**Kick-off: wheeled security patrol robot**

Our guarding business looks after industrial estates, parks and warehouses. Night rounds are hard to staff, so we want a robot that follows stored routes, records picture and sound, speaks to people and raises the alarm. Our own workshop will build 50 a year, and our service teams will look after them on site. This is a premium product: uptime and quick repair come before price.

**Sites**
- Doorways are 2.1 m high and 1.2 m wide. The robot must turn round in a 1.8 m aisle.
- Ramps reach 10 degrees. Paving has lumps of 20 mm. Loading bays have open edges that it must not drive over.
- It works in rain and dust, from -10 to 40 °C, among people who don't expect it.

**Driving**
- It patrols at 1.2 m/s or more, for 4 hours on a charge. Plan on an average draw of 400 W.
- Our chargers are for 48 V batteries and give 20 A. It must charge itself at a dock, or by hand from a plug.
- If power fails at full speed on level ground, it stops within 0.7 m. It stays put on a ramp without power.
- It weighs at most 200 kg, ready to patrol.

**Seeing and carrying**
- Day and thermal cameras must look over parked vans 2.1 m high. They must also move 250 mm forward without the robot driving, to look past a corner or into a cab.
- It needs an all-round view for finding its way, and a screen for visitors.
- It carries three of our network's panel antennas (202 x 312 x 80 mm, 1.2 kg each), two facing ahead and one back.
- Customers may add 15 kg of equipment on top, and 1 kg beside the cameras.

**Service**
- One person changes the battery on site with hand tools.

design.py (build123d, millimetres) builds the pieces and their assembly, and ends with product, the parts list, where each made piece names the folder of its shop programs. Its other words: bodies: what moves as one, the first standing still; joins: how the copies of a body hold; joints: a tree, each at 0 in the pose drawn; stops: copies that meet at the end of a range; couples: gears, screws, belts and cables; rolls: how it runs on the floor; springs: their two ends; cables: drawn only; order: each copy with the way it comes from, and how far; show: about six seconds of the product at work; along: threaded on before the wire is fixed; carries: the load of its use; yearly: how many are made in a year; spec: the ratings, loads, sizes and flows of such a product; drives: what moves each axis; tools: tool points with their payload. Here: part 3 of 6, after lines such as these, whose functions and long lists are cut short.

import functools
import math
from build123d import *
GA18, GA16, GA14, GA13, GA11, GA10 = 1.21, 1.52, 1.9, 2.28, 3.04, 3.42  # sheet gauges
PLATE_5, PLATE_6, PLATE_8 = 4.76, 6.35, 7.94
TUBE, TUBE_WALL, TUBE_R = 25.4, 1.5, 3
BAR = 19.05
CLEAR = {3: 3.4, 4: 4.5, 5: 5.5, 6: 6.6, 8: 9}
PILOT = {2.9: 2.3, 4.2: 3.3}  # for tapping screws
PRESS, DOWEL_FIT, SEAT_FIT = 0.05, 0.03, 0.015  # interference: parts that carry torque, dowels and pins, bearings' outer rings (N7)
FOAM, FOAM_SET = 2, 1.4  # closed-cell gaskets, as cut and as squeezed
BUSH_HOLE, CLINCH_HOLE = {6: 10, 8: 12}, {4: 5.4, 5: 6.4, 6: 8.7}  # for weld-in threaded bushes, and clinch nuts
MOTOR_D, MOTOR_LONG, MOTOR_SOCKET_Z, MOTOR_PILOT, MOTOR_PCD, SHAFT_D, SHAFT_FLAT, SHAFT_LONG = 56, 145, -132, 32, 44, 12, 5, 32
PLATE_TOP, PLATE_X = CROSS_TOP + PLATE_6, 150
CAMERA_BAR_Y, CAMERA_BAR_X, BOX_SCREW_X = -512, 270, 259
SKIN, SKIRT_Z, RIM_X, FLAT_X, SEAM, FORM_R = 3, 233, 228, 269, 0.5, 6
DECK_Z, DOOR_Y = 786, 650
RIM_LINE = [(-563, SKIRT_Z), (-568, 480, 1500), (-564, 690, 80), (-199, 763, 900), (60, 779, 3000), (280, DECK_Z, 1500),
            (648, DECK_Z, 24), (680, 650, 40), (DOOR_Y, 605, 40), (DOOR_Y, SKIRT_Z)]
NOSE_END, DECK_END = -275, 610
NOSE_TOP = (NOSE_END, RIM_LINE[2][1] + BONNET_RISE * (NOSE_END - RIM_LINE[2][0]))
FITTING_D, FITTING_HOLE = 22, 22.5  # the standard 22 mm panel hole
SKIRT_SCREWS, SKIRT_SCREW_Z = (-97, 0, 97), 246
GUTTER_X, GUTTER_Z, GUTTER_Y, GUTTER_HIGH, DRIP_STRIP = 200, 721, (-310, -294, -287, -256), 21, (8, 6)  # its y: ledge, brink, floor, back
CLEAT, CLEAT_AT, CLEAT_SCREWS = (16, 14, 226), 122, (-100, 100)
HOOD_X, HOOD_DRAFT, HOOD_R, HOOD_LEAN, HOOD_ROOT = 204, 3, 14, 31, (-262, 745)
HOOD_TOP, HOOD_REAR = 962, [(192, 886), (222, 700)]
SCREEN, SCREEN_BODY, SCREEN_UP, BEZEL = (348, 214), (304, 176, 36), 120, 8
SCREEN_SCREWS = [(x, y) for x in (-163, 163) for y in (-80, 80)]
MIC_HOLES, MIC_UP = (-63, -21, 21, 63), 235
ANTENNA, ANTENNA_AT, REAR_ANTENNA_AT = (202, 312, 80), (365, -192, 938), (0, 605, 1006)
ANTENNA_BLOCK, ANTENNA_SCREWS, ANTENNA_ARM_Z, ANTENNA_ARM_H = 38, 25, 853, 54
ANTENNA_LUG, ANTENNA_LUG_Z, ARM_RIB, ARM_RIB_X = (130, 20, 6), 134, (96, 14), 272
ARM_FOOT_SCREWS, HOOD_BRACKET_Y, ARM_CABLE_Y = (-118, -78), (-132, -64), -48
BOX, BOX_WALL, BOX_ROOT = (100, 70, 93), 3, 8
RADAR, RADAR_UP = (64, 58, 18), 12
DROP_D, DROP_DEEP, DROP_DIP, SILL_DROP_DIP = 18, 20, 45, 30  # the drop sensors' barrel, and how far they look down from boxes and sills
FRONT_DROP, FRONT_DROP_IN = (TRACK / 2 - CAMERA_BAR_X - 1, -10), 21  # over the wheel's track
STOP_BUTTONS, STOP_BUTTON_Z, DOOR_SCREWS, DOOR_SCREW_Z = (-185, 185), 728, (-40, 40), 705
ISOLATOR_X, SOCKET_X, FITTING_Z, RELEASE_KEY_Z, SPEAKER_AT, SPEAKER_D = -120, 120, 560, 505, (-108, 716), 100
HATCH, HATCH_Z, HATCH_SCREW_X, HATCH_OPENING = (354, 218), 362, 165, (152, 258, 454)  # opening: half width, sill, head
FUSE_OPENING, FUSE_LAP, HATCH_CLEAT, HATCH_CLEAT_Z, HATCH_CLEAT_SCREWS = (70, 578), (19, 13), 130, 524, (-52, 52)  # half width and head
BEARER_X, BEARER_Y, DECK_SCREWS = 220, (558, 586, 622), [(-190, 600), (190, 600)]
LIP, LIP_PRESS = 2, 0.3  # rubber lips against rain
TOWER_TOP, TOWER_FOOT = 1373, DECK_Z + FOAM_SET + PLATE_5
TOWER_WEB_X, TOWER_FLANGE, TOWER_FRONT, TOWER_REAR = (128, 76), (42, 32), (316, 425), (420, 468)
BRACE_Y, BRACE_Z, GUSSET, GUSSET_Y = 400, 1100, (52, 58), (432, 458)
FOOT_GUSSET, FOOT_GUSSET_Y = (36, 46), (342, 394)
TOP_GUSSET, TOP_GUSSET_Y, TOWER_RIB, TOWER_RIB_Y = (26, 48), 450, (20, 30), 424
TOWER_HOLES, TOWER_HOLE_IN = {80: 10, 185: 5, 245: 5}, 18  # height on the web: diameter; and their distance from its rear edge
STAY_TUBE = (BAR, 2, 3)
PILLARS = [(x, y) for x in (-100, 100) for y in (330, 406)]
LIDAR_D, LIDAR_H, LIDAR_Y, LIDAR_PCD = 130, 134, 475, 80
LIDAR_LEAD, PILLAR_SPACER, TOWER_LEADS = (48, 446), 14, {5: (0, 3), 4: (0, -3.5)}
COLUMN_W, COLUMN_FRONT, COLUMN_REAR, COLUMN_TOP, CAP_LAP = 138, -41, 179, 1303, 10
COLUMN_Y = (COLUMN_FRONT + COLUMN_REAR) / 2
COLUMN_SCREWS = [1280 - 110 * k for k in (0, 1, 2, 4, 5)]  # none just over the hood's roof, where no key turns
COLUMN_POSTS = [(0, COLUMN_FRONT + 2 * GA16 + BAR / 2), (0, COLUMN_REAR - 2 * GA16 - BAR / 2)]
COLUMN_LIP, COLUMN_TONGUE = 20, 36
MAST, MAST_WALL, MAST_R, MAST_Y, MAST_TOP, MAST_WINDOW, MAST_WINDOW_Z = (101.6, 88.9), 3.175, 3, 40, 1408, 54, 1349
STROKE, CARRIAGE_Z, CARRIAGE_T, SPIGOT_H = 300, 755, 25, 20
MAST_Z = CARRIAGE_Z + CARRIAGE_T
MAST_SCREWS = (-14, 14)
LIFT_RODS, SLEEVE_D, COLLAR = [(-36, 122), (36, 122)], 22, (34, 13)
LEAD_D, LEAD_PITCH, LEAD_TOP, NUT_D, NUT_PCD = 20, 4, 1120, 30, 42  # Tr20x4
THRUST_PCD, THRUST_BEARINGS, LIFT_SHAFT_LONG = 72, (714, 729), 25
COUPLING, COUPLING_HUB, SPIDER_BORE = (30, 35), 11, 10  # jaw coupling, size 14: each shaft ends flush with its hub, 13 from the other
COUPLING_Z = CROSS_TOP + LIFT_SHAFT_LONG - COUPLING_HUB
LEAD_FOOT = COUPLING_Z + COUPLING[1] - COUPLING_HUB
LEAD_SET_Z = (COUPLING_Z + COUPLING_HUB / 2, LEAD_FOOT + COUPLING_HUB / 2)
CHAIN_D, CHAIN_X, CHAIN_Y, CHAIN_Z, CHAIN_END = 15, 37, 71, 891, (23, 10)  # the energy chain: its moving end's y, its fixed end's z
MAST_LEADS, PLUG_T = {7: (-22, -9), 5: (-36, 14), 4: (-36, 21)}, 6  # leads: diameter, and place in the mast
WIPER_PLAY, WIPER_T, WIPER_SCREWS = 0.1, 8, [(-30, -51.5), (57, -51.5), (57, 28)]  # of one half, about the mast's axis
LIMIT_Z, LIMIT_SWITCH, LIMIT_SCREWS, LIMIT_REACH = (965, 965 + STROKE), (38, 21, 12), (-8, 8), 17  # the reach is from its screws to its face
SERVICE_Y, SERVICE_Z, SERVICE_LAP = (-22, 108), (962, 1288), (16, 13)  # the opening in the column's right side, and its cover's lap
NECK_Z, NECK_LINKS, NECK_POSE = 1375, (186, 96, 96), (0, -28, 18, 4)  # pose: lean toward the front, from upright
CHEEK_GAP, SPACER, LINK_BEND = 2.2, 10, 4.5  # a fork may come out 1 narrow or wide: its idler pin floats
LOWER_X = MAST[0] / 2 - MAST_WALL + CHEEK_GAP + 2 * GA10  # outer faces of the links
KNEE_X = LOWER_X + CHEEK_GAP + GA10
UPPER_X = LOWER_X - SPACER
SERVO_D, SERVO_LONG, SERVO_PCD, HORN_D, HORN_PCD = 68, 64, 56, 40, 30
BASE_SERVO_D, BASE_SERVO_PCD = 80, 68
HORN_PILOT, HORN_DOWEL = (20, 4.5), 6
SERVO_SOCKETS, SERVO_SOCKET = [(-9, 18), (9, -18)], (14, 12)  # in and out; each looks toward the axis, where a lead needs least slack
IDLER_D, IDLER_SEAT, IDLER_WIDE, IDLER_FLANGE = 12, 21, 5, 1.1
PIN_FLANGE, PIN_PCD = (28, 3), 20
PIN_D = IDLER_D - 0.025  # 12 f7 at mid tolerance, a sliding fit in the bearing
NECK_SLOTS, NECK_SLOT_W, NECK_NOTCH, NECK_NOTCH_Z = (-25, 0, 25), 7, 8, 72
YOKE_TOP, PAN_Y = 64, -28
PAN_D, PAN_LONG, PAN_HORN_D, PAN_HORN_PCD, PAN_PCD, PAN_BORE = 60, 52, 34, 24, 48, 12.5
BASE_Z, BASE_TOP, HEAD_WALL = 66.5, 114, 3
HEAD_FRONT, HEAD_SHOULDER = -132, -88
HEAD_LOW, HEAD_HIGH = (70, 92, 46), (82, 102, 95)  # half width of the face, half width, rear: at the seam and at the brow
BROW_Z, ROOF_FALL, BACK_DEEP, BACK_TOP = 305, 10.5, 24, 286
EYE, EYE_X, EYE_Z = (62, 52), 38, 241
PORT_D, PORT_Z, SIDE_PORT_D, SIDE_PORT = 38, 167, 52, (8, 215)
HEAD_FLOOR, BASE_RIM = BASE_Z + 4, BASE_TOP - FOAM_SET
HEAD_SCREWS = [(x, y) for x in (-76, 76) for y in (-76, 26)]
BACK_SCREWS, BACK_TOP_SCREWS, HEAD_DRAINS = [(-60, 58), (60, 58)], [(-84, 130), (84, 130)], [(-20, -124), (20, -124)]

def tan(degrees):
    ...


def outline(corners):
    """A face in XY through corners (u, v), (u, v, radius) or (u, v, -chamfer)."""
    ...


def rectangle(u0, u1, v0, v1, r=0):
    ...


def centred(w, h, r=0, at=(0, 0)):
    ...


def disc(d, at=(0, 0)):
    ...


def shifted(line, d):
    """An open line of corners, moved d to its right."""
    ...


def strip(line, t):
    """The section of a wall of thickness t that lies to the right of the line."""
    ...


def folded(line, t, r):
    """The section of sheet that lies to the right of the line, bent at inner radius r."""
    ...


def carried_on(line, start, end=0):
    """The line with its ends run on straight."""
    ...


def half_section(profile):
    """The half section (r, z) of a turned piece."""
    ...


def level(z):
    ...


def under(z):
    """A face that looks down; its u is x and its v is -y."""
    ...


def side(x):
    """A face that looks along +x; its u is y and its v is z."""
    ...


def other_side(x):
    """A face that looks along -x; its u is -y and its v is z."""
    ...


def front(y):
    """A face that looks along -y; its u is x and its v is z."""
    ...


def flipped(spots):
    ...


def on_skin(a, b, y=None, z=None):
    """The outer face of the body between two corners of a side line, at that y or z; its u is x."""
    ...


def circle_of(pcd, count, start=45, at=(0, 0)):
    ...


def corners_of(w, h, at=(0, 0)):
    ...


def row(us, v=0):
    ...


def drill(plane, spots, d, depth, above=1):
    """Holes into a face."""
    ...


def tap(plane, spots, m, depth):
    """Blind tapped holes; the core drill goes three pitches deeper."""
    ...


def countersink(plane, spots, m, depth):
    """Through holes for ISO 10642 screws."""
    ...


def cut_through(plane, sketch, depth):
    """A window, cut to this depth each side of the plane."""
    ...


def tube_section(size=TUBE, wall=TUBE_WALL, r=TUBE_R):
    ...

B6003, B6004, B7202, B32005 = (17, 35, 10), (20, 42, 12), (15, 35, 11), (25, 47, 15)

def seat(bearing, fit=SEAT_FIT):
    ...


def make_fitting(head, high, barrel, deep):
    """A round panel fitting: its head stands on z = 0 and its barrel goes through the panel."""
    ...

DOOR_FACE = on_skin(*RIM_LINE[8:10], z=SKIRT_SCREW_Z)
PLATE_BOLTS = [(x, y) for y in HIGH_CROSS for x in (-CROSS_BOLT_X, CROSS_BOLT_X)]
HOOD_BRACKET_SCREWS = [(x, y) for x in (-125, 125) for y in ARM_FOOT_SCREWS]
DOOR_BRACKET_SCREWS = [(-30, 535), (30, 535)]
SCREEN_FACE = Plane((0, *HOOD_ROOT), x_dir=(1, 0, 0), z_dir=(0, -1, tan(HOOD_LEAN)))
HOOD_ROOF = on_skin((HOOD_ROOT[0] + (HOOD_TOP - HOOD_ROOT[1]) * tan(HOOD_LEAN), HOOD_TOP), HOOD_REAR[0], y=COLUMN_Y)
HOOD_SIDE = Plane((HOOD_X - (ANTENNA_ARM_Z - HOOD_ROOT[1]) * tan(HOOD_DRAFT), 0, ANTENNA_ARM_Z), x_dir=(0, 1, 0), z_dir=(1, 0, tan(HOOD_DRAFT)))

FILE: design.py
HOOD_SIDES = [HOOD_SIDE, Plane((-HOOD_SIDE.origin.X, 0, ANTENNA_ARM_Z), x_dir=(0, 1, 0), z_dir=(-1, 0, tan(HOOD_DRAFT)))]


def deck_body(wall=0, past=0):
    """The deck with the screen's hood as one solid; with a wall, the room under it."""
    low = HOOD_REAR[1][1]
    slope = lambda z: (HOOD_ROOT[0] + (z - HOOD_ROOT[1]) * tan(HOOD_LEAN), z)
    half = lambda z: HOOD_X - wall - (z - HOOD_ROOT[1]) * tan(HOOD_DRAFT)
    with BuildPart() as hood:
        extrude(Plane.YZ * outline(shifted([slope(low + 25), slope(HOOD_TOP), *HOOD_REAR], wall)), amount=RIM_X, both=True)
        extrude(Plane.XZ * outline([(-half(600), 600), (half(600), 600), (half(1000), 1000), (-half(1000), 1000)]), amount=300, both=True, mode=Mode.INTERSECT)
        fillet([e for e in hood.edges() if e.center().Z > low + 40], HOOD_R - wall)
    line = shifted(carried_on([NOSE_TOP, *RIM_LINE[3:6], (DECK_END, DECK_Z)], past + 5, past + 5), wall)
    with BuildPart() as body:
        extrude(Plane.YZ * outline([*line, (line[-1][0], low - 10 - wall), (line[0][0], low - 10 - wall)]), amount=RIM_X - SEAM + past, both=True)
        add(hood.part)
        fillet(body.edges(Select.NEW), FORM_R + wall)
    return body.part


def column_opening():
    return centred(COLUMN_W + 3, (COLUMN_REAR - COLUMN_FRONT + 7) / HOOD_ROOF.z_dir.Z, 5)


def screen_opening():
    return centred(SCREEN_BODY[0] + 2, SCREEN_BODY[1] + 2, 6, (0, SCREEN_UP))


def make_deck():
    with BuildPart() as deck:
        add(deck_body())
        add(deck_body(SKIN, 10), mode=Mode.SUBTRACT)
        split(bisect_by=front(NOSE_END + SEAM), keep=Keep.BOTTOM)
        split(bisect_by=front(DECK_END))
        cut_through(HOOD_ROOF, column_opening(), SKIN + 2)
        cut_through(SCREEN_FACE, screen_opening(), SKIN + 2)
        drill(SCREEN_FACE, [(x, SCREEN_UP + y) for x, y in SCREEN_SCREWS], CLEAR[4], SKIN + 1)
        drill(SCREEN_FACE, row(MIC_HOLES, MIC_UP), 7, SKIN + 1)
        drill(level(DECK_Z), PILLARS, PILLAR_SPACER + 1, SKIN)
        drill(level(DECK_Z), DECK_SCREWS, CLEAR[5], SKIN)
        drill(level(DECK_Z), [TOWER_CABLE], 21, SKIN)
        for face in HOOD_SIDES:
            drill(face, row(ARM_FOOT_SCREWS), CLEAR[6], SKIN + 1)
            drill(face, [(ARM_CABLE_Y, 0)], 10, SKIN + 1)
    return deck.part


def make_deck_bearer():
    """Carries the deck's rear edge and the top of the rear door, and catches what rains through their seam."""
    (toe, web, heel), foot, top = BEARER_Y, PLATE_TOP + GA14, DECK_Z - SKIN
    half = [(80, top - 36, 30), (80, PLATE_TOP - 1), (130, PLATE_TOP - 1), (130, foot + 16, 20), (BEARER_X, top - 22, 10), (BEARER_X, top + 1)]
    with BuildPart() as bearer:
        extrude(Plane.YZ * folded([(toe, foot), (web, foot), (web, top), (heel, top)], GA14, 2), amount=BEARER_X + 1, both=True)
        extrude(front(web) * outline(half + [(-x, *rest) for x, *rest in half[::-1]]), amount=50, both=True, mode=Mode.INTERSECT)
        drill(level(foot), PLATE_BOLTS[-2:], CLEAR[6], GA14)
        drill(level(top), DECK_SCREWS, CLINCH_HOLE[5], GA14)
    return bearer.part


def make_bonnet_seal():
    """Glued on the gutter's ledge; the nose lies on it."""
    with BuildPart() as seal:
        extrude(centred(2 * GUTTER_X - 12, GUTTER_Y[1] - GUTTER_Y[0] - 2), amount=LIP)
    return seal.part


def make_column_seal():
    """Glued on the hood's roof and down round its rear edge, it hugs the column."""
    long, lean = (COLUMN_REAR - COLUMN_FRONT) / HOOD_ROOF.z_dir.Z, LIP / 2 * HOOD_ROOF.z_dir.Y
    nose, tail = HOOD_ROOF.from_local_coords((0, -long / 2 - 12)), on_skin(*HOOD_REAR, z=HOOD_REAR[0][1] - 18).origin
    with BuildPart() as seal:
        extrude(Plane.YZ * folded([(tail.Y, tail.Z), HOOD_REAR[0], (nose.Y, nose.Z)], LIP, HOOD_R), amount=COLUMN_W / 2 + 11, both=True)
        cut_through(HOOD_ROOF, centred(COLUMN_W - 2 * LIP_PRESS, long - 2 * LIP_PRESS, 2 * GA16, (0, -lean)), 2 * LIP)
    return seal.part


def make_screen():
    with BuildPart() as screen:
        extrude(centred(*SCREEN, 3), amount=BEZEL)
        extrude(centred(*SCREEN_BODY[:2], 6), amount=-SCREEN_BODY[2])
        extrude(level(BEZEL) * centred(SCREEN[0] - 44, SCREEN[1] - 36, 2), amount=-4, mode=Mode.SUBTRACT)
        drill(under(0), SCREEN_SCREWS, 4, 6.5, above=0)
    return screen.part


def make_screen_gasket():
    """Under the whole bezel, round opening and screws."""
    with BuildPart() as gasket:
        extrude(centred(*SCREEN, 3, (0, SCREEN_UP)) - screen_opening(), amount=FOAM)
        drill(level(FOAM), [(x, SCREEN_UP + y) for x, y in SCREEN_SCREWS], CLEAR[4], FOAM)
    return gasket.part


def make_microphones():
    with BuildPart() as array:
        extrude(centred(150, 12, 2), amount=5)
    return array.part


def make_hood_bracket():
    """Takes the antennas' weight through the hood's walls."""
    wall = HOOD_SIDE.offset(-SKIN)
    x = lambda z: wall.origin.X - (z - wall.origin.Z) * tan(HOOD_DRAFT)
    top = ANTENNA_ARM_Z + 18
    with BuildPart() as bracket:
        extrude(front(HOOD_BRACKET_Y[1]) * folded([(x(top), top), (x(PLATE_TOP), PLATE_TOP), (-x(PLATE_TOP), PLATE_TOP), (-x(top), top)], PLATE_5, 6),
                amount=HOOD_BRACKET_Y[1] - HOOD_BRACKET_Y[0])
        cut_through(level(PLATE_TOP), rectangle(-100, 100, *ARM_FOOT_SCREWS, 12), 6)
        drill(level(PLATE_TOP + PLATE_5), HOOD_BRACKET_SCREWS, CLEAR[6], PLATE_5)
        for face in HOOD_SIDES:
            drill(face.offset(-SKIN), row(ARM_FOOT_SCREWS), CLINCH_HOLE[6], PLATE_5 + 0.5)
    return bracket.part


ANTENNA_ARM_Y = ANTENNA_AT[1] + ANTENNA_BLOCK
ANTENNA_ARM_SCREWS = (-ANTENNA_SCREWS, ANTENNA_SCREWS)


@functools.cache
def make_left_antenna_arm():
    reach, bend, half = ANTENNA_AT[0] + 45, 10, ANTENNA_ARM_H / 2
    upright = Plane(HOOD_SIDE.origin, x_dir=HOOD_SIDE.z_dir, z_dir=HOOD_SIDE.y_dir)
    foot = [upright.from_local_coords((u, 0, v)) for u, v in ((PLATE_6 + bend, half), (-1, half), (-1, -half), (PLATE_6 + bend, -half))]  # it leans with the hood's wall
    with BuildPart() as arm:
        extrude(upright * folded([(reach - HOOD_SIDE.origin.X + 10, ANTENNA_ARM_Y), (0, ANTENNA_ARM_Y), (0, HOOD_BRACKET_Y[1])], PLATE_6, bend), amount=50, both=True)
        extrude(front(0) * outline([*((p.X, p.Z) for p in foot), (reach, ANTENNA_ARM_Z - half, 8), (reach, ANTENNA_ARM_Z + half, 8)]), amount=200, mode=Mode.INTERSECT)
        drill(HOOD_SIDE.offset(PLATE_6), row(ARM_FOOT_SCREWS), CLEAR[6], PLATE_6 + 0.5)
        drill(front(ANTENNA_ARM_Y), row([ANTENNA_AT[0] + u for u in ANTENNA_ARM_SCREWS], ANTENNA_ARM_Z), CLEAR[6], PLATE_6)
        drill(front(ANTENNA_ARM_Y), [(ANTENNA_AT[0], ANTENNA_ARM_Z)], 10, PLATE_6)
    return arm.part


def make_right_antenna_arm():
    with BuildPart() as arm:
        add(mirror(make_left_antenna_arm(), Plane.YZ, mode=Mode.PRIVATE))
    return arm.part


def make_arm_rib():
    """Welded along the front of an antenna arm's top edge."""
    long, wide = ARM_RIB
    with BuildPart() as rib:
        extrude(outline([(-long / 2, 0), (-long / 2, -wide, 4), (long / 2, -wide, 4), (long / 2, 0)]), amount=-GA11)
    return rib.part


@functools.cache
def make_antenna(block_z):
    """A panel antenna that looks along -y, the middle of its back at the origin; its mounting block stands at block_z."""
    wide, high, deep = ANTENNA
    with BuildPart() as antenna:
        extrude(level(-high / 2) * outline([(-wide / 2, 0, 4), (-wide / 2, -deep, 16), (wide / 2, -deep, 16), (wide / 2, 0, 4)]), amount=high)
        fillet(antenna.edges().filter_by(Plane.XY), 3.5)
        extrude(front(0) * centred(80, 44, 4, (0, block_z)), amount=-ANTENNA_BLOCK)
        drill(front(ANTENNA_BLOCK).reverse(), row(ANTENNA_ARM_SCREWS, -block_z), 6, 14)
        for z in (-ANTENNA_LUG_Z, ANTENNA_LUG_Z):  # the straps for a pole clamp, with their screw heads
            extrude(front(0) * centred(*ANTENNA_LUG[:2], 4, (0, z)), amount=-ANTENNA_LUG[2])
            extrude([front(ANTENNA_LUG[2]) * disc(10, (x, z)) for x in (-48, 48)], amount=-3)
        for x in (-31, 31):  # capped type N test ports; its own lead leaves the block
            extrude(level(-high / 2) * disc(10, (x, -46)), amount=-32)
    return antenna.part


BOX_WAYS = [(6, -5), (6, 5)]  # for the leads, through the spigot


def front_drop_face(way=1):
    """The seat of the drop sensor in a box: it looks out through the floor, ahead and down, along the wheel's track."""
    look = Vector(0, -1, -tan(DROP_DIP)).normalized()
    return Plane(Vector(way * FRONT_DROP[0], FRONT_DROP[1], -BOX[2] / 2) - look * FRONT_DROP_IN, z_dir=look)


@functools.cache
def make_corner_box():
    """The left housing for radar and drop sensor: its spigot points to -x into the camera bar, and it opens to the back."""
    wide, deep, high = BOX
    plug, seat_face = TUBE - 2 * TUBE_WALL - 0.6, front_drop_face()
    with BuildPart() as box:
        extrude(front(-deep / 2) * rectangle(0, wide, -high / 2, high / 2, 2), amount=-deep + BOX_WALL)
        extrude(side(0) * centred(plug, plug, 2), amount=-40)
        extrude(front(BOX_WALL - deep / 2) * rectangle(BOX_ROOT, wide - BOX_WALL, BOX_WALL - high / 2, high / 2 - BOX_WALL, 2), amount=-deep, mode=Mode.SUBTRACT)
        for u, v in BOX_LID_SCREWS:
            extrude(front(BOX_WALL - deep / 2) * centred(12, 12, 2, (u, v)), amount=-deep + 2 * BOX_WALL)
        extrude(seat_face.offset(-BOX_WALL) * disc(31), amount=2 * FRONT_DROP_IN)
        split(bisect_by=level(-high / 2))
        drill(seat_face, [(0, 0)], 26, 0, above=2 * FRONT_DROP_IN)
        drill(seat_face, [(0, 0)], DROP_D + 0.5, BOX_WALL)
        drill(front(deep / 2 - BOX_WALL).reverse(), flipped(BOX_LID_SCREWS), PILOT[2.9], 12)
        drill(side(BOX_ROOT), BOX_WAYS, 5, BOX_ROOT + 42)
        drill(level(plug / 2), [(BOX_SCREW_X - CAMERA_BAR_X - 1, 0)], PILOT[4.2], plug)
    return box.part


def make_right_corner_box():
    with BuildPart() as box:
        add(mirror(make_corner_box(), Plane.YZ, mode=Mode.PRIVATE))
    return box.part


BOX_LID_SCREWS = corners_of(BOX[0] - 16, BOX[2] - 16, (BOX[0] / 2, 0))


def make_box_lid():
    with BuildPart() as lid:
        extrude(rectangle(0, BOX[0], -BOX[2] / 2, BOX[2] / 2, 2), amount=BOX_WALL)
        drill(level(BOX_WALL), BOX_LID_SCREWS, CLEAR[3], BOX_WALL)
    return lid.part


def make_radar():
    with BuildPart() as radar:
        extrude(centred(*RADAR[:2], 4), amount=RADAR[2])
    return radar.part


DOOR_LINE = [(DECK_END + SEAM, DECK_Z), *RIM_LINE[6:]]
STOP_FACE, DOOR_SCREW_FACE = on_skin(*RIM_LINE[6:8], z=STOP_BUTTON_Z), on_skin(*RIM_LINE[6:8], z=DOOR_SCREW_Z)
FITTING_FACE, RELEASE_FACE = (on_skin(*RIM_LINE[8:10], z=z) for z in (FITTING_Z, RELEASE_KEY_Z))
SPEAKER_FACE = Plane(on_skin(*RIM_LINE[6:8], z=SPEAKER_AT[1]).location * Pos(SPEAKER_AT[0], 0))
HATCH_FACE = on_skin(*RIM_LINE[8:10], z=HATCH_Z)

HATCH_CLEATS = [(way * (FUSE_OPENING[0] + FUSE_LAP[0] / 2), HATCH_Z - HATCH_CLEAT_Z) for way in (-1, 1)]
HATCH_SCREWS = [(x, v) for x in (-HATCH_SCREW_X, HATCH_SCREW_X) for v in CLEAT_SCREWS] + [(x, v + along) for x, v in HATCH_CLEATS for along in HATCH_CLEAT_SCREWS]


def hatch_shape(half, sill, head, neck, top, r):
    """Wide for the battery, with a neck above for the fuses; on the hatch's face."""
    line = [(half, sill), (half, head), (neck, head), (neck, top)]
    return outline([(way * x, HATCH_Z - z, r) for way in (1, -1) for x, z in line[::way]])


def hatch_opening():
    return hatch_shape(*HATCH_OPENING, *FUSE_OPENING, 6)


def hatch_outline():
    return hatch_shape(HATCH[0] / 2, HATCH_Z - HATCH[1] / 2, HATCH_Z + HATCH[1] / 2, *map(sum, zip(FUSE_OPENING, FUSE_LAP)), 9)


def make_rear_door():
    """A screwed cover with stop buttons, isolator, charging socket, the brakes' release key, loudspeaker and the way to battery and fuses."""
    with BuildPart() as door:
        extrude(Plane.YZ * strip(DOOR_LINE, SKIN), amount=RIM_X - SEAM, both=True)
        drill(STOP_FACE, row(STOP_BUTTONS), FITTING_HOLE, SKIN + 1)
        drill(DOOR_SCREW_FACE, row(DOOR_SCREWS), CLEAR[5], SKIN + 1)
        drill(DOOR_FACE, row(SKIRT_SCREWS), CLEAR[5], SKIN + 1)
        drill(FITTING_FACE, row((ISOLATOR_X, SOCKET_X)), FITTING_HOLE, SKIN + 1)
        drill(RELEASE_FACE, [(SOCKET_X, 0)], FITTING_HOLE, SKIN + 1)
        drill(SPEAKER_FACE, [(0, 0), *circle_of(36, 6, 90), *circle_of(72, 12, 90)], 8, SKIN + 1)  # the lowest drains the cone
        cut_through(HATCH_FACE, hatch_opening(), SKIN + 1)
        drill(HATCH_FACE, HATCH_SCREWS, CLEAR[4], SKIN + 1)
    return door.part


def make_battery_hatch():
    """It opens on the battery and on every blade fuse; it carries no wires, and is screwed to four cleats behind the door."""
    with BuildPart() as hatch:
        extrude(hatch_outline(), amount=SKIN)
        drill(level(SKIN), HATCH_SCREWS, CLEAR[4], SKIN)
    return hatch.part


def make_door_gasket():
    with BuildPart() as gasket:
        extrude(hatch_outline() - hatch_opening(), amount=FOAM)
        drill(level(FOAM), HATCH_SCREWS, CLEAR[5], FOAM)
    return gasket.part


def make_door_bracket():
    """Holds the rear door's upper edge."""
    facet = shifted([RIM_LINE[6][:2], RIM_LINE[7][:2]], SKIN)
    top, corner = (on_skin(*facet, z=z).origin for z in (DOOR_SCREW_Z + 14, PLATE_TOP))
    with BuildPart() as bracket:
        extrude(Plane.YZ * folded([(top.Y, top.Z), (corner.Y, corner.Z), (DOOR_BRACKET_SCREWS[0][1] - 14, PLATE_TOP)], GA11, 6), amount=55, both=True)
        drill(level(PLATE_TOP + GA11), DOOR_BRACKET_SCREWS, CLEAR[6], GA11)
        drill(DOOR_SCREW_FACE.offset(-SKIN), row(DOOR_SCREWS), CLINCH_HOLE[5], GA11 + 0.5)
    return bracket.part


def make_stop_button():
    with BuildPart() as button:
        revolve(half_section([(0, -48), (FITTING_D / 2, -48), (FITTING_D / 2, 0), (15, 0), (15, 10), (9, 10), (9, 20), (20, 22), (20, 32, 6), (0, 34)]), Axis.Z)
    return button.part


def make_isolator():
    with BuildPart() as switch:
        add(make_fitting(56, 10, FITTING_D, 40))
        extrude(level(10) * centred(14, 52, 6), amount=20)
    return switch.part


def make_speaker():
    with BuildPart() as speaker:
        revolve(half_section([(0, 14), (12, 14), (SPEAKER_D / 2 - 10, 0), (SPEAKER_D / 2, 0), (SPEAKER_D / 2, 4), (26, 24), (26, 42), (0, 42)]), Axis.Z)
    return speaker.part


# ================================================================ lidar tower, welded
TOWER_CABLE = (112, 368)
TOWER_LEAN = (TOWER_WEB_X[0] - TOWER_WEB_X[1]) / (TOWER_TOP - TOWER_FOOT)


def tower_x(z):
    return TOWER_WEB_X[0] - (z - TOWER_FOOT) * TOWER_LEAN


@functools.cache
def make_left_tower_leg():
    """A tapered channel, open outward."""
    web = Plane((TOWER_WEB_X[0], 0, TOWER_FOOT), x_dir=(0, 1, 0), z_dir=(1, 0, TOWER_LEAN))
    long, t, r = (TOWER_TOP - TOWER_FOOT) * math.hypot(1, TOWER_LEAN) - 0.2, GA13, GA13
    corners = [(TOWER_FRONT[1] + r + t, long), (TOWER_FRONT[0] + r + t, 0.2), (TOWER_REAR[0] - r - t, 0.2), (TOWER_REAR[1] - r - t, long)]
    with BuildPart() as leg:
        extrude(web * outline(corners), amount=t)
        for a, b, widths in ((*corners[:2], TOWER_FLANGE[::-1]), (*corners[2:], TOWER_FLANGE)):
            a, b = web.from_local_coords(a), web.from_local_coords(b)
            along = (b - a).normalized()
            out, run = along.cross(web.z_dir), (b - a).length
            revolve(Plane(a, x_dir=along, z_dir=out) * rectangle(1, run - 1, 0, t), Axis(a + web.z_dir * (r + t), -along), 90)
            flange = Plane(a + out * r + web.z_dir * (r + t), x_dir=along, z_dir=out)
            rise = abs(TOWER_LEAN) * max(widths)  # the ends clear the plates
            extrude(flange * outline([(1, 0), (run - 1, 0), (run - 1 - rise * (along.Z > 0), widths[1] - r - t), (1 + rise * (along.Z < 0), widths[0] - r - t)]), amount=t)
        for z, d in TOWER_HOLES.items():
            drill(web.offset(t), [(TOWER_REAR[0] + (TOWER_REAR[1] - TOWER_REAR[0]) * z / long - TOWER_HOLE_IN, z)], d, t)
    return leg.part


def make_right_tower_leg():
    with BuildPart() as leg:
        add(mirror(make_left_tower_leg(), Plane.YZ, mode=Mode.PRIVATE))
    return leg.part


def make_tower_foot():
    with BuildPart() as foot:
        extrude(level(TOWER_FOOT) * rectangle(-178, 178, TOWER_FRONT[0] - 8, TOWER_REAR[0] + 8, 8), amount=-PLATE_5)
        cut_through(level(TOWER_FOOT), centred(150, 70, 15, (0, TOWER_CABLE[1])), 10)
        drill(level(TOWER_FOOT), PILLARS, CLEAR[8], PLATE_5)
        drill(level(TOWER_FOOT), [TOWER_CABLE], 18, PLATE_5)
    return foot.part


def make_foot_gasket():
    """One lies under each end of the tower's foot, round all holes in the deck; the foot's window drains between them."""
    pillars = [(x, y - TOWER_CABLE[1]) for x, y in PILLARS if x > 0]
    with BuildPart() as gasket:
        extrude(level(DECK_Z) * rectangle(80, 136, -57, 57, 8), amount=FOAM)
        drill(level(DECK_Z + FOAM), pillars, PILLAR_SPACER + 1, FOAM)
        drill(level(DECK_Z + FOAM), [(TOWER_CABLE[0], 0)], 21, FOAM)
    return gasket.part


LIDAR_SCREWS = circle_of(LIDAR_PCD, 4, at=(0, LIDAR_Y))


def make_tower_top():
    x = TOWER_WEB_X[1] + TOWER_FLANGE[1] + 1
    with BuildPart() as top:
        extrude(level(TOWER_TOP) * outline([(-x, TOWER_FRONT[1] - 4, 4), (x, TOWER_FRONT[1] - 4, 4), (x, TOWER_REAR[1] + 4, 4), (40, LIDAR_Y + 50, 20),
                                            (-40, LIDAR_Y + 50, 20), (-x, TOWER_REAR[1] + 4, 4)]), amount=PLATE_5)
        drill(level(TOWER_TOP + PLATE_5), LIDAR_SCREWS, CLEAR[6], PLATE_5)
        drill(level(TOWER_TOP + PLATE_5), [LIDAR_LEAD], 10, PLATE_5)
    return top.part


def make_gusset():
    """Its corner lies between web and top plate."""
    with BuildPart() as gusset:
        extrude(Plane.XZ * outline([(0, 0, -4), (-GUSSET[0], 0), (-GUSSET[0], -6), (GUSSET[1] * TOWER_LEAN - 6, -GUSSET[1]), (GUSSET[1] * TOWER_LEAN, -GUSSET[1])]),
                amount=PLATE_5 / 2, both=True)
    return gusset.part


def make_foot_gusset():
    """Its corner lies between web and foot, inside the channel."""
    wide, high = FOOT_GUSSET
    with BuildPart() as gusset:
        extrude(Plane.XZ * outline([(0, 0, -4), (wide, 0), (wide, 5), (5 - high * TOWER_LEAN, high), (-high * TOWER_LEAN, high)]), amount=GA11 / 2, both=True)
    return gusset.part


def make_top_gusset():
    """Its corner lies between web and top plate, inside the channel."""
    wide, high = TOP_GUSSET
    with BuildPart() as gusset:
        extrude(Plane.XZ * outline([(0, 0, -4), (wide, 0), (wide, -high, 8), (high * TOWER_LEAN, -high)]), amount=GA11 / 2, both=True)
    return gusset.part


def make_tower_rib():
    """It stands on the web inside the channel, at the brace's height."""
    wide, long = TOWER_RIB
    with BuildPart() as rib:
        extrude(outline([(0, -long / 2), (wide, -long / 2, 8), (wide, long / 2, 8), (0, long / 2)]), amount=PLATE_5 / 2, both=True)
    return rib.part


def make_tower_brace():
    with BuildPart() as brace:
        extrude(Plane.YZ * tube_section(*STAY_TUBE), amount=tower_x(BRACE_Z) + 5, both=True)
        low, high = tower_x(BRACE_Z - 20), tower_x(BRACE_Z + 20)
        extrude(Plane.XZ * outline([(-low, -20), (low, -20), (high, 20), (-high, 20)]), amount=20, both=True, mode=Mode.INTERSECT)
        drill(front(BAR / 2).reverse(), [(0, 0)], 4, 3)  # stay and brace vent and drain through these
        drill(under(-BAR / 2), [(40, 0)], 4, 3)
    return brace.part


REAR_BLOCK_Y = REAR_ANTENNA_AT[1] - ANTENNA_BLOCK
STAY_LONG = REAR_BLOCK_Y - PLATE_5 - BRACE_Y - BAR / 2


def make_antenna_stay():
    with BuildPart() as stay:
        extrude(Plane.XZ * tube_section(*STAY_TUBE), amount=-STAY_LONG)
    return stay.part


def make_stay_plate():
    with BuildPart() as plate:
        extrude(centred(80, 44, 4), amount=PLATE_5)
        drill(level(PLATE_5), row(ANTENNA_ARM_SCREWS), CLEAR[6], PLATE_5)
    return plate.part


def make_pillar():
    """Carries the tower; a spacer on its top keeps the screw's load off the deck and sets the gasket's squeeze."""
    long = DECK_Z - SKIN - PLATE_TOP
    with BuildPart() as pillar:
        extrude(disc(BAR), amount=long)
        for end in (under(0), level(long)):
            tap(end, [(0, 0)], 8, 18)
    return pillar.part


def make_lidar():
    r = LIDAR_D / 2
    with BuildPart() as lidar:
        revolve(half_section([(0, 0), (r, 0, -1), (r, 24), (r - 1, 24), (r - 1, LIDAR_H - 16), (r, LIDAR_H - 16), (r, LIDAR_H, 4), (0, LIDAR_H)]), Axis.Z)
        drill(under(0), circle_of(LIDAR_PCD, 4), 6, 10)
    return lidar.part


# ================================================================ column and lift
COLUMN_HIGH = COLUMN_TOP - PLATE_TOP
CAP_TOP = COLUMN_TOP + PLATE_6
HANDS = [Location(), Rot(0, 0, 180)]
SERVICE_FACE = side(-COLUMN_W / 2)  # it looks into the column
HATCH_INSIDE = SERVICE_FACE.offset(-FOAM_SET)
SERVICE_SCREWS = [(y, z) for y in (SERVICE_Y[0] - SERVICE_LAP[0] / 2, SERVICE_Y[1] + SERVICE_LAP[0] / 2) for z in (SERVICE_Z[0] + SERVICE_LAP[1], sum(SERVICE_Z) / 2, SERVICE_Z[1] - SERVICE_LAP[1])]
SWITCH_SCREWS, TARGET_AT = [(0, z + v) for z in LIMIT_Z for v in LIMIT_SCREWS], (-(BAR + LIMIT_SWITCH[2]) / 2, LIMIT_Z[0])
SWITCH_FACE = Plane(Pos(*COLUMN_POSTS[0]) * other_side(-BAR / 2).location)
CHAIN_FIXED_Y, CHAIN_WINDOW = COLUMN_FRONT + GA16 + CHAIN_D / 2, (CHAIN_X, CHAIN_Z + 28)
CHAIN_SKIN_SCREWS = row((CHAIN_X - 18, CHAIN_X + 18), CHAIN_Z + CHAIN_END[1] / 2)
CHAIN_CARRIAGE_SCREWS = [(CHAIN_X, CHAIN_Y - 15), (CHAIN_X, CHAIN_Y + 15)]


def column_skin_blank(hand):
    """One end and one side of the column. The tongues of its lip reach under the other skin's screws, so that the two make a closed box on the posts."""
    x, y, place = COLUMN_W / 2, (COLUMN_REAR - COLUMN_FRONT) / 2, Pos(0, COLUMN_Y) * hand
    tongues = [rectangle(-BAR / 2, x, z - COLUMN_TONGUE / 2, z + COLUMN_TONGUE / 2, 6) for z in COLUMN_SCREWS]
    with BuildPart() as skin:
        extrude(place * (level(PLATE_TOP) * folded([(-BAR, y - GA16), (x, y - GA16), (x, -y), (2 * GA16 - x, -y)], GA16, GA16)), amount=COLUMN_HIGH - 0.3)
        cut_through(Plane(place * front(y).location), rectangle(-x, x - COLUMN_LIP, PLATE_TOP, COLUMN_TOP) - tongues, 3 * GA16)
        drill(Plane(place * front(-y).location), [(0, z) for z in COLUMN_SCREWS], CLEAR[4], 2 * y)
    return skin.part


def make_column_skin():
    """The front and the left side; under the hood it carries the energy chain's fixed end, and lets its leads in."""
    with BuildPart() as skin:
        add(column_skin_blank(HANDS[0]))
        drill(front(COLUMN_FRONT), CHAIN_SKIN_SCREWS, CLEAR[4], GA16)
        drill(front(COLUMN_FRONT), [CHAIN_WINDOW], 30, GA16)
    return skin.part


def service_outline(laps=0):
    (y0, y1), (z0, z1), (u, v) = SERVICE_Y, SERVICE_Z, SERVICE_LAP
    return rectangle(y0 - laps * u, y1 + laps * u, z0 - laps * v, z1 + laps * v, 6)


def make_rear_column_skin():
    """The back and the right side; with the mast up, its opening gives screw, nut, rods and chain to the grease brush."""
    with BuildPart() as skin:
        add(column_skin_blank(HANDS[1]))
        cut_through(SERVICE_FACE, service_outline(), 2)
        drill(SERVICE_FACE.offset(GA16), SERVICE_SCREWS, CLINCH_HOLE[4], GA16)
    return skin.part


def make_hatch_gasket():
    with BuildPart() as gasket:
        extrude(SERVICE_FACE * (service_outline(1) - service_outline()), amount=-FOAM)
        drill(SERVICE_FACE, SERVICE_SCREWS, CLEAR[5], FOAM)
    return gasket.part


def make_column_hatch():
    """It carries no wires."""
    with BuildPart() as hatch:
        extrude(HATCH_INSIDE * service_outline(1), amount=-GA16)
        drill(HATCH_INSIDE, SERVICE_SCREWS, CLEAR[4], GA16)
    return hatch.part


def chain_window(y):
    return centred(CHAIN_END[0] - 7, CHAIN_D - 5, 1, (CHAIN_X, y))


def make_fixed_chain_end():
    """It grips the leads; two brass inserts take its screws."""
    with BuildPart() as end:
        extrude(level(CHAIN_Z) * (centred(46, CHAIN_D, 1, (CHAIN_X, CHAIN_FIXED_Y)) - chain_window(CHAIN_FIXED_Y)), amount=CHAIN_END[1])
        drill(front(COLUMN_FRONT + GA16), CHAIN_SKIN_SCREWS, 4, 10)
    return end.part


def make_moving_chain_end():
    with BuildPart() as end:
        extrude(level(CARRIAGE_Z) * centred(CHAIN_END[0], CHAIN_D, 1, (CHAIN_X, CHAIN_Y)), amount=-CHAIN_END[1])
        extrude(level(CARRIAGE_Z) * centred(CHAIN_END[0] - 7, 42, 3, (CHAIN_X, CHAIN_Y)), amount=-3)
        cut_through(level(CARRIAGE_Z), chain_window(CHAIN_Y), 20)
        drill(level(CARRIAGE_Z), CHAIN_CARRIAGE_SCREWS, CLEAR[4], 3)
    return end.part


def make_column_post():
    """Carries both skins and the cap, and the front one the limit switches too."""
    with BuildPart() as post:
        extrude(level(PLATE_TOP) * centred(BAR, BAR), amount=COLUMN_HIGH)
        tap(under(PLATE_TOP), [(0, 0)], 8, 12)
        tap(level(COLUMN_TOP), [(0, 0)], 8, 12)
        drill(front(-BAR / 2), [(0, z) for z in COLUMN_SCREWS], 4, BAR)
        tap(other_side(-BAR / 2), SWITCH_SCREWS, 3, 9)
    return post.part


WIPER_BOLTS = [(way * x, MAST_Y + way * y) for way in (1, -1) for x, y in WIPER_SCREWS]


def mast_opening(play):
    return centred(MAST[0] + 2 * play, MAST[1] + 2 * play, MAST_R + play, (0, MAST_Y))


def make_column_cap():
    with BuildPart() as cap:
        extrude(level(COLUMN_TOP) * rectangle(-COLUMN_W / 2 - CAP_LAP, COLUMN_W / 2 + CAP_LAP, COLUMN_FRONT - CAP_LAP, COLUMN_REAR + CAP_LAP, 3), amount=PLATE_6)
        cut_through(level(CAP_TOP), mast_opening(1.5), 10)
        countersink(level(CAP_TOP), LIFT_RODS + COLUMN_POSTS, 8, PLATE_6)
        drill(level(CAP_TOP), WIPER_BOLTS, 4, PLATE_6)
    return cap.part


def make_mast_wiper():
    """Half of the acetal collar under the cap, about the mast's axis. Its holes are wide: the halves are set on a length of the mast's tube with a feeler gauge."""
    x, y = MAST[0] / 2 + WIPER_PLAY, MAST[1] / 2 + WIPER_PLAY
    with BuildPart() as wiper:
        extrude(level(COLUMN_TOP) * outline([(3 - x, -y), (3 - x, -y - 13.5, 3), (x + 14, -y - 13.5, 4), (x + 14, y - 3, 3), (x, y - 3), (x, -y, 1)]), amount=-WIPER_T)
        drill(level(COLUMN_TOP), WIPER_SCREWS, CLEAR[5], WIPER_T)
    return wiper.part


def make_mast_seal():
    """Glued on the cap, it wipes the mast."""
    with BuildPart() as seal:
        extrude(level(CAP_TOP) * (centred(126, 120, 8, (0, MAST_Y)) - mast_opening(-LIP_PRESS)), amount=LIP)
    return seal.part


SERVO_SCREWS, BASE_SERVO_SCREWS, HORN_SCREWS, PIN_SCREWS = circle_of(SERVO_PCD, 4), circle_of(BASE_SERVO_PCD, 4), circle_of(HORN_PCD, 8), circle_of(PIN_PCD, 3, 90)


def joint_seat(x, wall, at, screws=SERVO_SCREWS, m=3):
    """In the inner link: the servo's horn and screws on the left, the idler's bearing on the right."""
    drill(side(x), [at], HORN_D + 1, wall)
    countersink(side(x), [(at[0] + u, at[1] + v) for u, v in screws], m, wall)
    drill(side(wall - x), [at], IDLER_SEAT - SEAT_FIT, wall)


def joint_cheeks(x, at):
    """In the outer link, both reamed after bending: the horn's dowel and screws on the left, the idler pin and its screws on the right."""
    drill(side(x), [(at[0] + u, at[1] + v) for u, v in HORN_SCREWS], CLEAR[4], GA10)
    drill(side(x), [at], HORN_DOWEL - DOWEL_FIT, GA10)
    drill(side(GA10 - x), [at], IDLER_D + 0.02, GA10)
    drill(side(GA10 - x), [(at[0] + u, at[1] + v) for u, v in PIN_SCREWS], 3, GA10)


def mast_window():
    return centred(MAST_WINDOW, MAST_WINDOW, 4, (0, MAST_WINDOW_Z))


def mast_bore(grow, r=0):
    return centred(MAST[0] + 2 * (grow - MAST_WALL), MAST[1] + 2 * (grow - MAST_WALL), r, (0, MAST_Y))


def make_mast():
    with BuildPart() as mast:
        extrude(level(MAST_Z) * (mast_opening(0) - mast_bore(0)), amount=MAST_TOP - MAST_Z)
        cut_through(front(MAST_Y - MAST[1] / 2), mast_window(), 5)
        joint_seat(MAST[0] / 2, MAST_WALL, (MAST_Y, NECK_Z), BASE_SERVO_SCREWS, 4)
        drill(side(MAST[0] / 2), row([MAST_Y + y for y in MAST_SCREWS], MAST_Z + SPIGOT_H / 2), CLEAR[5], MAST[0])
        drill(front(MAST_Y - MAST[1] / 2), [TARGET_AT], 5, MAST_WALL)  # for the limit switches' target
    return mast.part


def make_mast_plug():
    """Shuts the mast under its window, which drains it, and grips the three leads, which go in through slits."""
    top = MAST_WINDOW_Z - MAST_WINDOW / 2
    with BuildPart() as plug:
        extrude(level(top) * mast_bore(0.5), amount=-PLUG_T)
        for d, (x, y) in MAST_LEADS.items():
            drill(level(top), [(x, MAST_Y + y)], d, PLUG_T)
            cut_through(level(top), rectangle(-MAST[0], x, MAST_Y + y - 0.25, MAST_Y + y + 0.25), PLUG_T)
    return plug.part


NUT_SCREWS = circle_of(NUT_PCD, 4, at=(0, MAST_Y))
CARRIAGE_FRONT, CARRIAGE_BORE, CARRIAGE_BORES = MAST_Y - 46, 20, corners_of(62, 56, (0, MAST_Y))[:3]  # the chain's leads take the fourth corner


def carriage_outline():
    rear = LIFT_RODS[0][1] + 17
    return outline([(-53, CARRIAGE_FRONT, 6), (53, CARRIAGE_FRONT, 6), (53, rear, 16), (19, rear, 16), (19, MAST_Y + 52, 12), (-19, MAST_Y + 52, 12), (-19, rear, 16), (-53, rear, 16)])


def carriage_spigot():
    return mast_bore(-0.15, 6)


def make_carriage():
    """The mast's foot: it carries the nut, the two sleeves and the energy chain's moving end."""
    top = MAST_Z + SPIGOT_H
    with BuildPart() as carriage:
        extrude(level(CARRIAGE_Z) * carriage_outline(), amount=CARRIAGE_T)
        extrude(level(MAST_Z) * carriage_spigot(), amount=SPIGOT_H)
        drill(level(top), [(0, MAST_Y)], NUT_D + 0.1, top - CARRIAGE_Z)
        drill(level(top), [(CHAIN_X, CHAIN_Y)], CHAIN_D, top - CARRIAGE_Z)
        drill(level(top), CARRIAGE_BORES, CARRIAGE_BORE, top - CARRIAGE_Z)
        drill(level(MAST_Z), LIFT_RODS, SLEEVE_D, CARRIAGE_T)  # H7; the sleeves are pressed in on a sizing mandrel
        drill(level(top), NUT_SCREWS, CLEAR[5], top - CARRIAGE_Z)
        tap(under(CARRIAGE_Z), flipped(CHAIN_CARRIAGE_SCREWS), 4, 9)
        x = MAST[0] / 2 - MAST_WALL - 0.15
        tap(side(x), row([MAST_Y + y for y in MAST_SCREWS], MAST_Z + SPIGOT_H / 2), 5, 12)
        tap(other_side(-x), row([-MAST_Y - y for y in MAST_SCREWS], MAST_Z + SPIGOT_H / 2), 5, 12)
    return carriage.part


THRUST_TOP, LOCK_NUT_Z = THRUST_BEARINGS[1] + B7202[2], THRUST_BEARINGS[0] - 5


def make_thrust_housing():
    """Two bearings, back to back, take the lead screw's thrust; its skirt covers the motor's screws."""
    bore, flange, (low, high) = seat(B7202) / 2, PLATE_TOP + 9, THRUST_BEARINGS
    with BuildPart() as housing:
        revolve(half_section([(27.5, PLATE_TOP), (43, PLATE_TOP, -0.5), (43, flange, -0.5), (24, flange), (24, THRUST_TOP, -1), (bore, THRUST_TOP, -0.5),
                              (bore, high), (15, high), (15, low + B7202[2]), (bore, low + B7202[2]), (bore, low), (bore + 0.5, low - 1),
                              (bore + 0.5, PLATE_TOP + 6, -0.5), (27.5, PLATE_TOP + 6)]), Axis.Z)
        drill(level(flange), circle_of(THRUST_PCD, 4, 0), CLEAR[6], 9)
        drill(Plane(Rot(0, 0, 45) * side(24).location), [(0, z) for z in LEAD_SET_Z], 8, 8)  # for the set screws' key
    return housing.part


def make_lead_screw():
    """Tr20x4 with its end turned under the thread's root of 15.5: a journal, M15x1 for the lock nut, and a stub with a flat; the helix isn't drawn"""
    stub, journal, neck = SHAFT_D / 2, B7202[0] / 2, LOCK_NUT_Z - 1
    with BuildPart() as screw:
        revolve(half_section([(0, LEAD_FOOT), (stub, LEAD_FOOT, -0.5), (stub, neck), (journal, neck, -0.5), (journal, THRUST_TOP), (LEAD_D / 2, THRUST_TOP),
                              (LEAD_D / 2, LEAD_TOP, -2), (0, LEAD_TOP)]), Axis.Z)
        extrude(level(LEAD_FOOT) * rectangle(SHAFT_FLAT, SHAFT_D, -SHAFT_D, SHAFT_D), amount=neck - 3 - LEAD_FOOT, mode=Mode.SUBTRACT)
    return screw.part


def make_coupling():
    """Two hubs, with jaws and spider between them; the three are drawn as one"""
    d, long = COUPLING
    with BuildPart() as coupling:
        extrude(level(COUPLING_Z) * (disc(d) - disc(SPIDER_BORE)), amount=long)
        for end in (under(COUPLING_Z), level(COUPLING_Z + long)):
            drill(end, [(0, 0)], SHAFT_D + 0.02, COUPLING_HUB + 1.5)  # the spider stands 1.5 off each hub
        drill(side(d / 2), [(0, z) for z in LEAD_SET_Z], 4, d / 2)
    return coupling.part


def make_lead_nut():
    with BuildPart() as part:
        revolve(half_section([(LEAD_D / 2 + 0.1, -10), (26, -10), (26, 0), (NUT_D / 2, 0), (NUT_D / 2, 32, -1), (LEAD_D / 2 + 0.1, 32)]), Axis.Z)
        drill(level(0), circle_of(NUT_PCD, 4), 5, 10, above=0)
    return part.part


def make_limit_switch():
    """It lies on its side on the front post and looks at the mast. The target's steel head passes 2 from its face and trips it 6 before the collars; mast and carriage stay out of its range."""
    long, wide, thick = LIMIT_SWITCH
    with BuildPart() as switch:
        extrude(rectangle(-LIMIT_REACH, wide - LIMIT_REACH, -long / 2, long / 2, 2), amount=thick)
        drill(level(thick), [(0, v) for v in LIMIT_SCREWS], CLEAR[3], thick)
    return switch.part


# ================================================================ neck
def neck_places():
    """The frames of the three links and of the head's yoke, as they stand."""
    places, at = [], Vector(0, MAST_Y, NECK_Z)
    for long, lean in zip((*NECK_LINKS, 0), NECK_POSE):
        places.append(Pos(at) * Rot(lean, 0, 0))
        at += Vector(0, -math.sin(math.radians(lean)), math.cos(math.radians(lean))) * long
    return places


LOWER, KNEE, UPPER, YOKE = neck_places()
HORN_HIGH = GA10 + CHEEK_GAP


def link_blank(x, web_y, far_y, cheek):
    """A channel with its web at web_y and its cheeks, cut to their outline, reaching toward far_y."""
    way = 1 if web_y < far_y else -1
    with BuildPart() as blank:
        extrude(level(-60) * folded([(way * x, far_y), (way * x, web_y), (-way * x, web_y), (-way * x, far_y)], GA10, LINK_BEND), amount=320)
        extrude(Plane.YZ * outline(cheek), amount=x + 1, both=True, mode=Mode.INTERSECT)
    return blank.part


def make_lower_link():
    web, long = -MAST[1] / 2, NECK_LINKS[0]
    with BuildPart() as link:
        add(link_blank(LOWER_X, web, 50, [(web - 1, 85), (-32, 85, 4), (-32, 30, 100), (-24, -30, 24), (40, -30, 30), (40, long + 40, 39), (-20, long + 40, 20),
                                          (-32, long + 31), (web - 1, long + 31)]))
        for x in NECK_SLOTS:
            cut_through(front(web), centred(NECK_SLOT_W, 84, NECK_SLOT_W / 2, (x, 152)), 5)
        cut_through(Plane.YZ, centred(NECK_SLOT_W, 44, NECK_SLOT_W / 2, (-13, 124)), 60)
        for y in (-32, 40):
            cut_through(Plane.YZ, disc(NECK_NOTCH, (y, NECK_NOTCH_Z)), 60)
        joint_cheeks(LOWER_X, (0, 0))
        joint_seat(LOWER_X, GA10, (0, long))
    return link.part


def make_knee_link():
    web, long = 38 + GA10, NECK_LINKS[1]
    with BuildPart() as link:
        add(link_blank(KNEE_X, web, -40, [(web + 1, 33), (30, 33), (28, -28, 27), (-30, -28, 27), (-30, long + 28, 27), (28, long + 28, 27), (30, long - 33), (web + 1, long - 33)]))
        for z in (0, long):
            joint_cheeks(KNEE_X, (0, z))
    return link.part


def make_upper_link():
    web, long = -48, NECK_LINKS[2]
    with BuildPart() as link:
        add(link_blank(UPPER_X, web, 50, [(web - 1, 21), (-36, 21), (-36, -36, 35), (36, -36, 35), (36, long + 36, 35), (-20, long + 36, 20), (-36, long + 28), (web - 1, long + 28)]))
        for x in NECK_SLOTS:
            cut_through(front(web), centred(NECK_SLOT_W, 78, NECK_SLOT_W / 2, (0.85 * x, 76)), 5)
        for z in (0, long):
            joint_seat(UPPER_X, GA10, (0, z))
    return link.part


PAN_HORN_SCREWS = circle_of(PAN_HORN_PCD, 4, at=(0, PAN_Y))


def make_yoke():
    """Its cheeks hang on the tilt axis; the pan servo's horn stands on its web."""
    with BuildPart() as yoke:
        extrude(Plane.XZ * folded([(-KNEE_X, -40), (-KNEE_X, YOKE_TOP), (KNEE_X, YOKE_TOP), (KNEE_X, -40)], GA10, LINK_BEND), amount=90, both=True)
        extrude(Plane.YZ * outline([(-72, YOKE_TOP + 1), (-72, 34, 8), (-8, -28, 26), (27, -28, 22), (20, 54), (20, YOKE_TOP + 1)]), amount=KNEE_X + 1, both=True, mode=Mode.INTERSECT)
        cut_through(Plane.YZ, outline([(-46, 32, 3), (-8, 32, 3), (-24, 53, 3)]), 70)
        joint_cheeks(KNEE_X, (0, 0))
        drill(level(YOKE_TOP), PAN_HORN_SCREWS, CLEAR[4], GA10)
        drill(level(YOKE_TOP), [(0, PAN_Y)], 12, GA10)
    return yoke.part


@functools.cache
def make_servo_case(d, long, pcd, horn_d, bore, m=3, sockets=tuple(SERVO_SOCKETS)):
    """Strain-wave servo joint with motor, brake, two encoders and driver; its face is z = 0, its horn stands toward +z, and its angled sockets on its back."""
    with BuildPart() as case:
        revolve(half_section([(horn_d / 2 + 0.2, 0), (d / 2, 0, -1), (d / 2, -22), (d / 2 - 1.5, -23), (d / 2 - 1.5, 13 - long), (d / 2, 12 - long), (d / 2, -long, 3),
                              (bore / 2, -long), (bore / 2, -10.5), (horn_d / 2 + 0.2, -10.5)]), Axis.Z)
        for at in sockets:
            extrude(level(2 - long) * centred(SERVO_SOCKET[0], SERVO_SOCKET[0], 2, at), amount=-SERVO_SOCKET[1] - 2)
        drill(level(0), circle_of(pcd, 4), m, 8)
    return case.part


@functools.cache
def make_servo_horn(d, high, pcd, screws, bore):
    with BuildPart() as horn:
        revolve(half_section([(bore / 2, -10), (d / 2, -10), (d / 2, high, -0.5), (bore / 2, high)]), Axis.Z)
        drill(level(high), circle_of(pcd, screws), 4, 10)
    return horn.part


@functools.cache
def make_neck_horn():
    with BuildPart() as horn:
        add(make_servo_horn(HORN_D, HORN_HIGH, HORN_PCD, len(HORN_SCREWS), HORN_DOWEL + 0.02))
        drill(level(HORN_HIGH), [(0, 0)], *HORN_PILOT)
    return horn.part


def make_joint_spacer():
    """Lengthens the horn beside the narrow upper link; its spigot holds it in the horn while the fork goes on."""
    bore, spigot, low = HORN_DOWEL / 2 + 0.01, HORN_PILOT[0] / 2 - 0.015, 0.5 - HORN_PILOT[1]
    with BuildPart() as spacer:
        revolve(half_section([(bore, low), (spigot, low, -0.5), (spigot, 0), (HORN_D / 2, 0, -0.5), (HORN_D / 2, SPACER, -0.5), (bore, SPACER)]), Axis.Z)
        drill(level(SPACER), HORN_SCREWS, CLEAR[4], SPACER)
    return spacer.part


def idler_pin(spacer):
    """It is greased and slid in from outside, its flange on the cheek at z = 0, and floats along the bearing."""
    (flange, high), r, end = PIN_FLANGE, PIN_D / 2, -GA10 - CHEEK_GAP - spacer - IDLER_WIDE - 0.5
    with BuildPart() as part:
        revolve(half_section([(0, high), (flange / 2, high, -0.5), (flange / 2, 0), (r, 0), (r, end, -0.8), (0, end)]), Axis.Z)
        drill(level(high), PIN_SCREWS, CLEAR[3], high)
    return part.part


def make_short_idler_pin():
    return idler_pin(0)


def make_long_idler_pin():
    return idler_pin(SPACER)


def make_idler_outer_ring():
    """F6801: its flange stands on z = 0."""
    back = IDLER_FLANGE - IDLER_WIDE
    with BuildPart() as part:
        revolve(half_section([(7.75, IDLER_FLANGE), (11.5, IDLER_FLANGE), (11.5, 0), (IDLER_SEAT / 2, 0), (IDLER_SEAT / 2, back), (7.75, back)]), Axis.Z)
    return part.part


# ================================================================ head: printed in its colours
def head_section(z, inset=0, rear=0):
    """The head in plan at height z, inset all round but at the back, which is moved by rear."""
    t = (z - BASE_TOP) / (BROW_Z - BASE_TOP)
    face, half, back = (a + t * (b - a) for a, b in zip(HEAD_LOW, HEAD_HIGH))
    line = shifted([(half, back + rear), (half, HEAD_SHOULDER), (face, HEAD_FRONT), (-face, HEAD_FRONT), (-half, HEAD_SHOULDER), (-half, back + rear)], inset)
    return level(z) * outline(line)


def head_body(low, high, inset=0, rear=0):
    with BuildPart() as body:
        loft([head_section(z, inset, rear) for z in (low, high)], ruled=True)
    return body.part


ROOF = Plane((0, HEAD_FRONT, BROW_Z), x_dir=(1, 0, 0), z_dir=(0, tan(ROOF_FALL), 1))
HEAD_FACE = front(HEAD_FRONT)
SIDE_LEAN = (HEAD_HIGH[1] - HEAD_LOW[1]) / (BROW_Z - BASE_TOP)
BACK_LEAN = (HEAD_HIGH[2] - HEAD_LOW[2]) / (BROW_Z - BASE_TOP)
BACK_FACE = Plane((0, HEAD_LOW[2], BASE_TOP), x_dir=(1, 0, 0), z_dir=(0, -1, BACK_LEAN))  # the cover's open end, seen from inside


def head_side(way, y, z):
    return Plane((way * (HEAD_LOW[1] + (z - BASE_TOP) * SIDE_LEAN), y, z), x_dir=(0, way, 0), z_dir=(way, 0, -SIDE_LEAN))


def tongue(play=0):
    """The base's tongue in the middle of the face, which locates the cover."""
    return outline([(-34 - play, BASE_RIM - 1), (34 + play, BASE_RIM - 1), (25 + play, BASE_TOP + 21 + play, 4), (-25 - play, BASE_TOP + 21 + play, 4)])

def make_head_cover():
    with BuildPart() as cover:
        add(head_body(BASE_TOP, BROW_Z + 1))
        split(bisect_by=ROOF, keep=Keep.BOTTOM)
        fillet([e for e in cover.edges() if e.center().Z > BASE_TOP + 1 and e.center().Y < 30], 3)
        add(head_body(BASE_TOP - 1, BROW_Z, HEAD_WALL, 5).split(ROOF.offset(-HEAD_WALL), Keep.BOTTOM), mode=Mode.SUBTRACT)
        for x, y in HEAD_SCREWS:  # lugs for the base's screws
            way = math.copysign(1, x)
            extrude(front(y) * outline([(x - way * 7, BASE_TOP), (way * (HEAD_LOW[1] - 1), BASE_TOP), (way * (HEAD_LOW[1] + 1), BASE_TOP + 44), (x - way * 7, BASE_TOP + 14)]), amount=7, both=True)
        drill(under(BASE_TOP), flipped(HEAD_SCREWS), PILOT[2.9], 12)
        for x, v in BACK_TOP_SCREWS:  # and for the back's
            way = math.copysign(1, x)
            extrude(BACK_FACE * rectangle(x - way * 6, x + way * 13.5, v - 7, v + 7, 2), amount=16)
            extrude(level(BASE_TOP) * disc(6, (way * (HEAD_LOW[1] - 7), HEAD_SHOULDER - 18.5)), amount=9, mode=Mode.SUBTRACT)  # a nick for a blade, to part the seam
        drill(BACK_FACE.reverse(), flipped(BACK_TOP_SCREWS), PILOT[2.9], 13)
        cut_through(HEAD_FACE, tongue(0.4), HEAD_WALL + 0.5)
        for x in (-EYE_X, EYE_X):
            cut_through(HEAD_FACE, centred(*EYE, 5, (x, EYE_Z)), 5)
        drill(HEAD_FACE, [(0, PORT_Z)], PORT_D, 5)
        for way in (-1, 1):
            drill(head_side(way, *SIDE_PORT), [(0, 0)], SIDE_PORT_D, 5)
    return cover.part


PAN_SCREWS = circle_of(PAN_PCD, 4, at=(0, PAN_Y))
BASE_REAR = HEAD_LOW[2] + BACK_DEEP


def base_plan(inset):
    return outline(shifted([(0, BASE_REAR), (HEAD_LOW[1], BASE_REAR), (HEAD_LOW[1], HEAD_SHOULDER), (HEAD_LOW[0], HEAD_FRONT), (-HEAD_LOW[0], HEAD_FRONT),
                            (-HEAD_LOW[1], HEAD_SHOULDER), (-HEAD_LOW[1], BASE_REAR), (0, BASE_REAR)], inset)[1:-1])
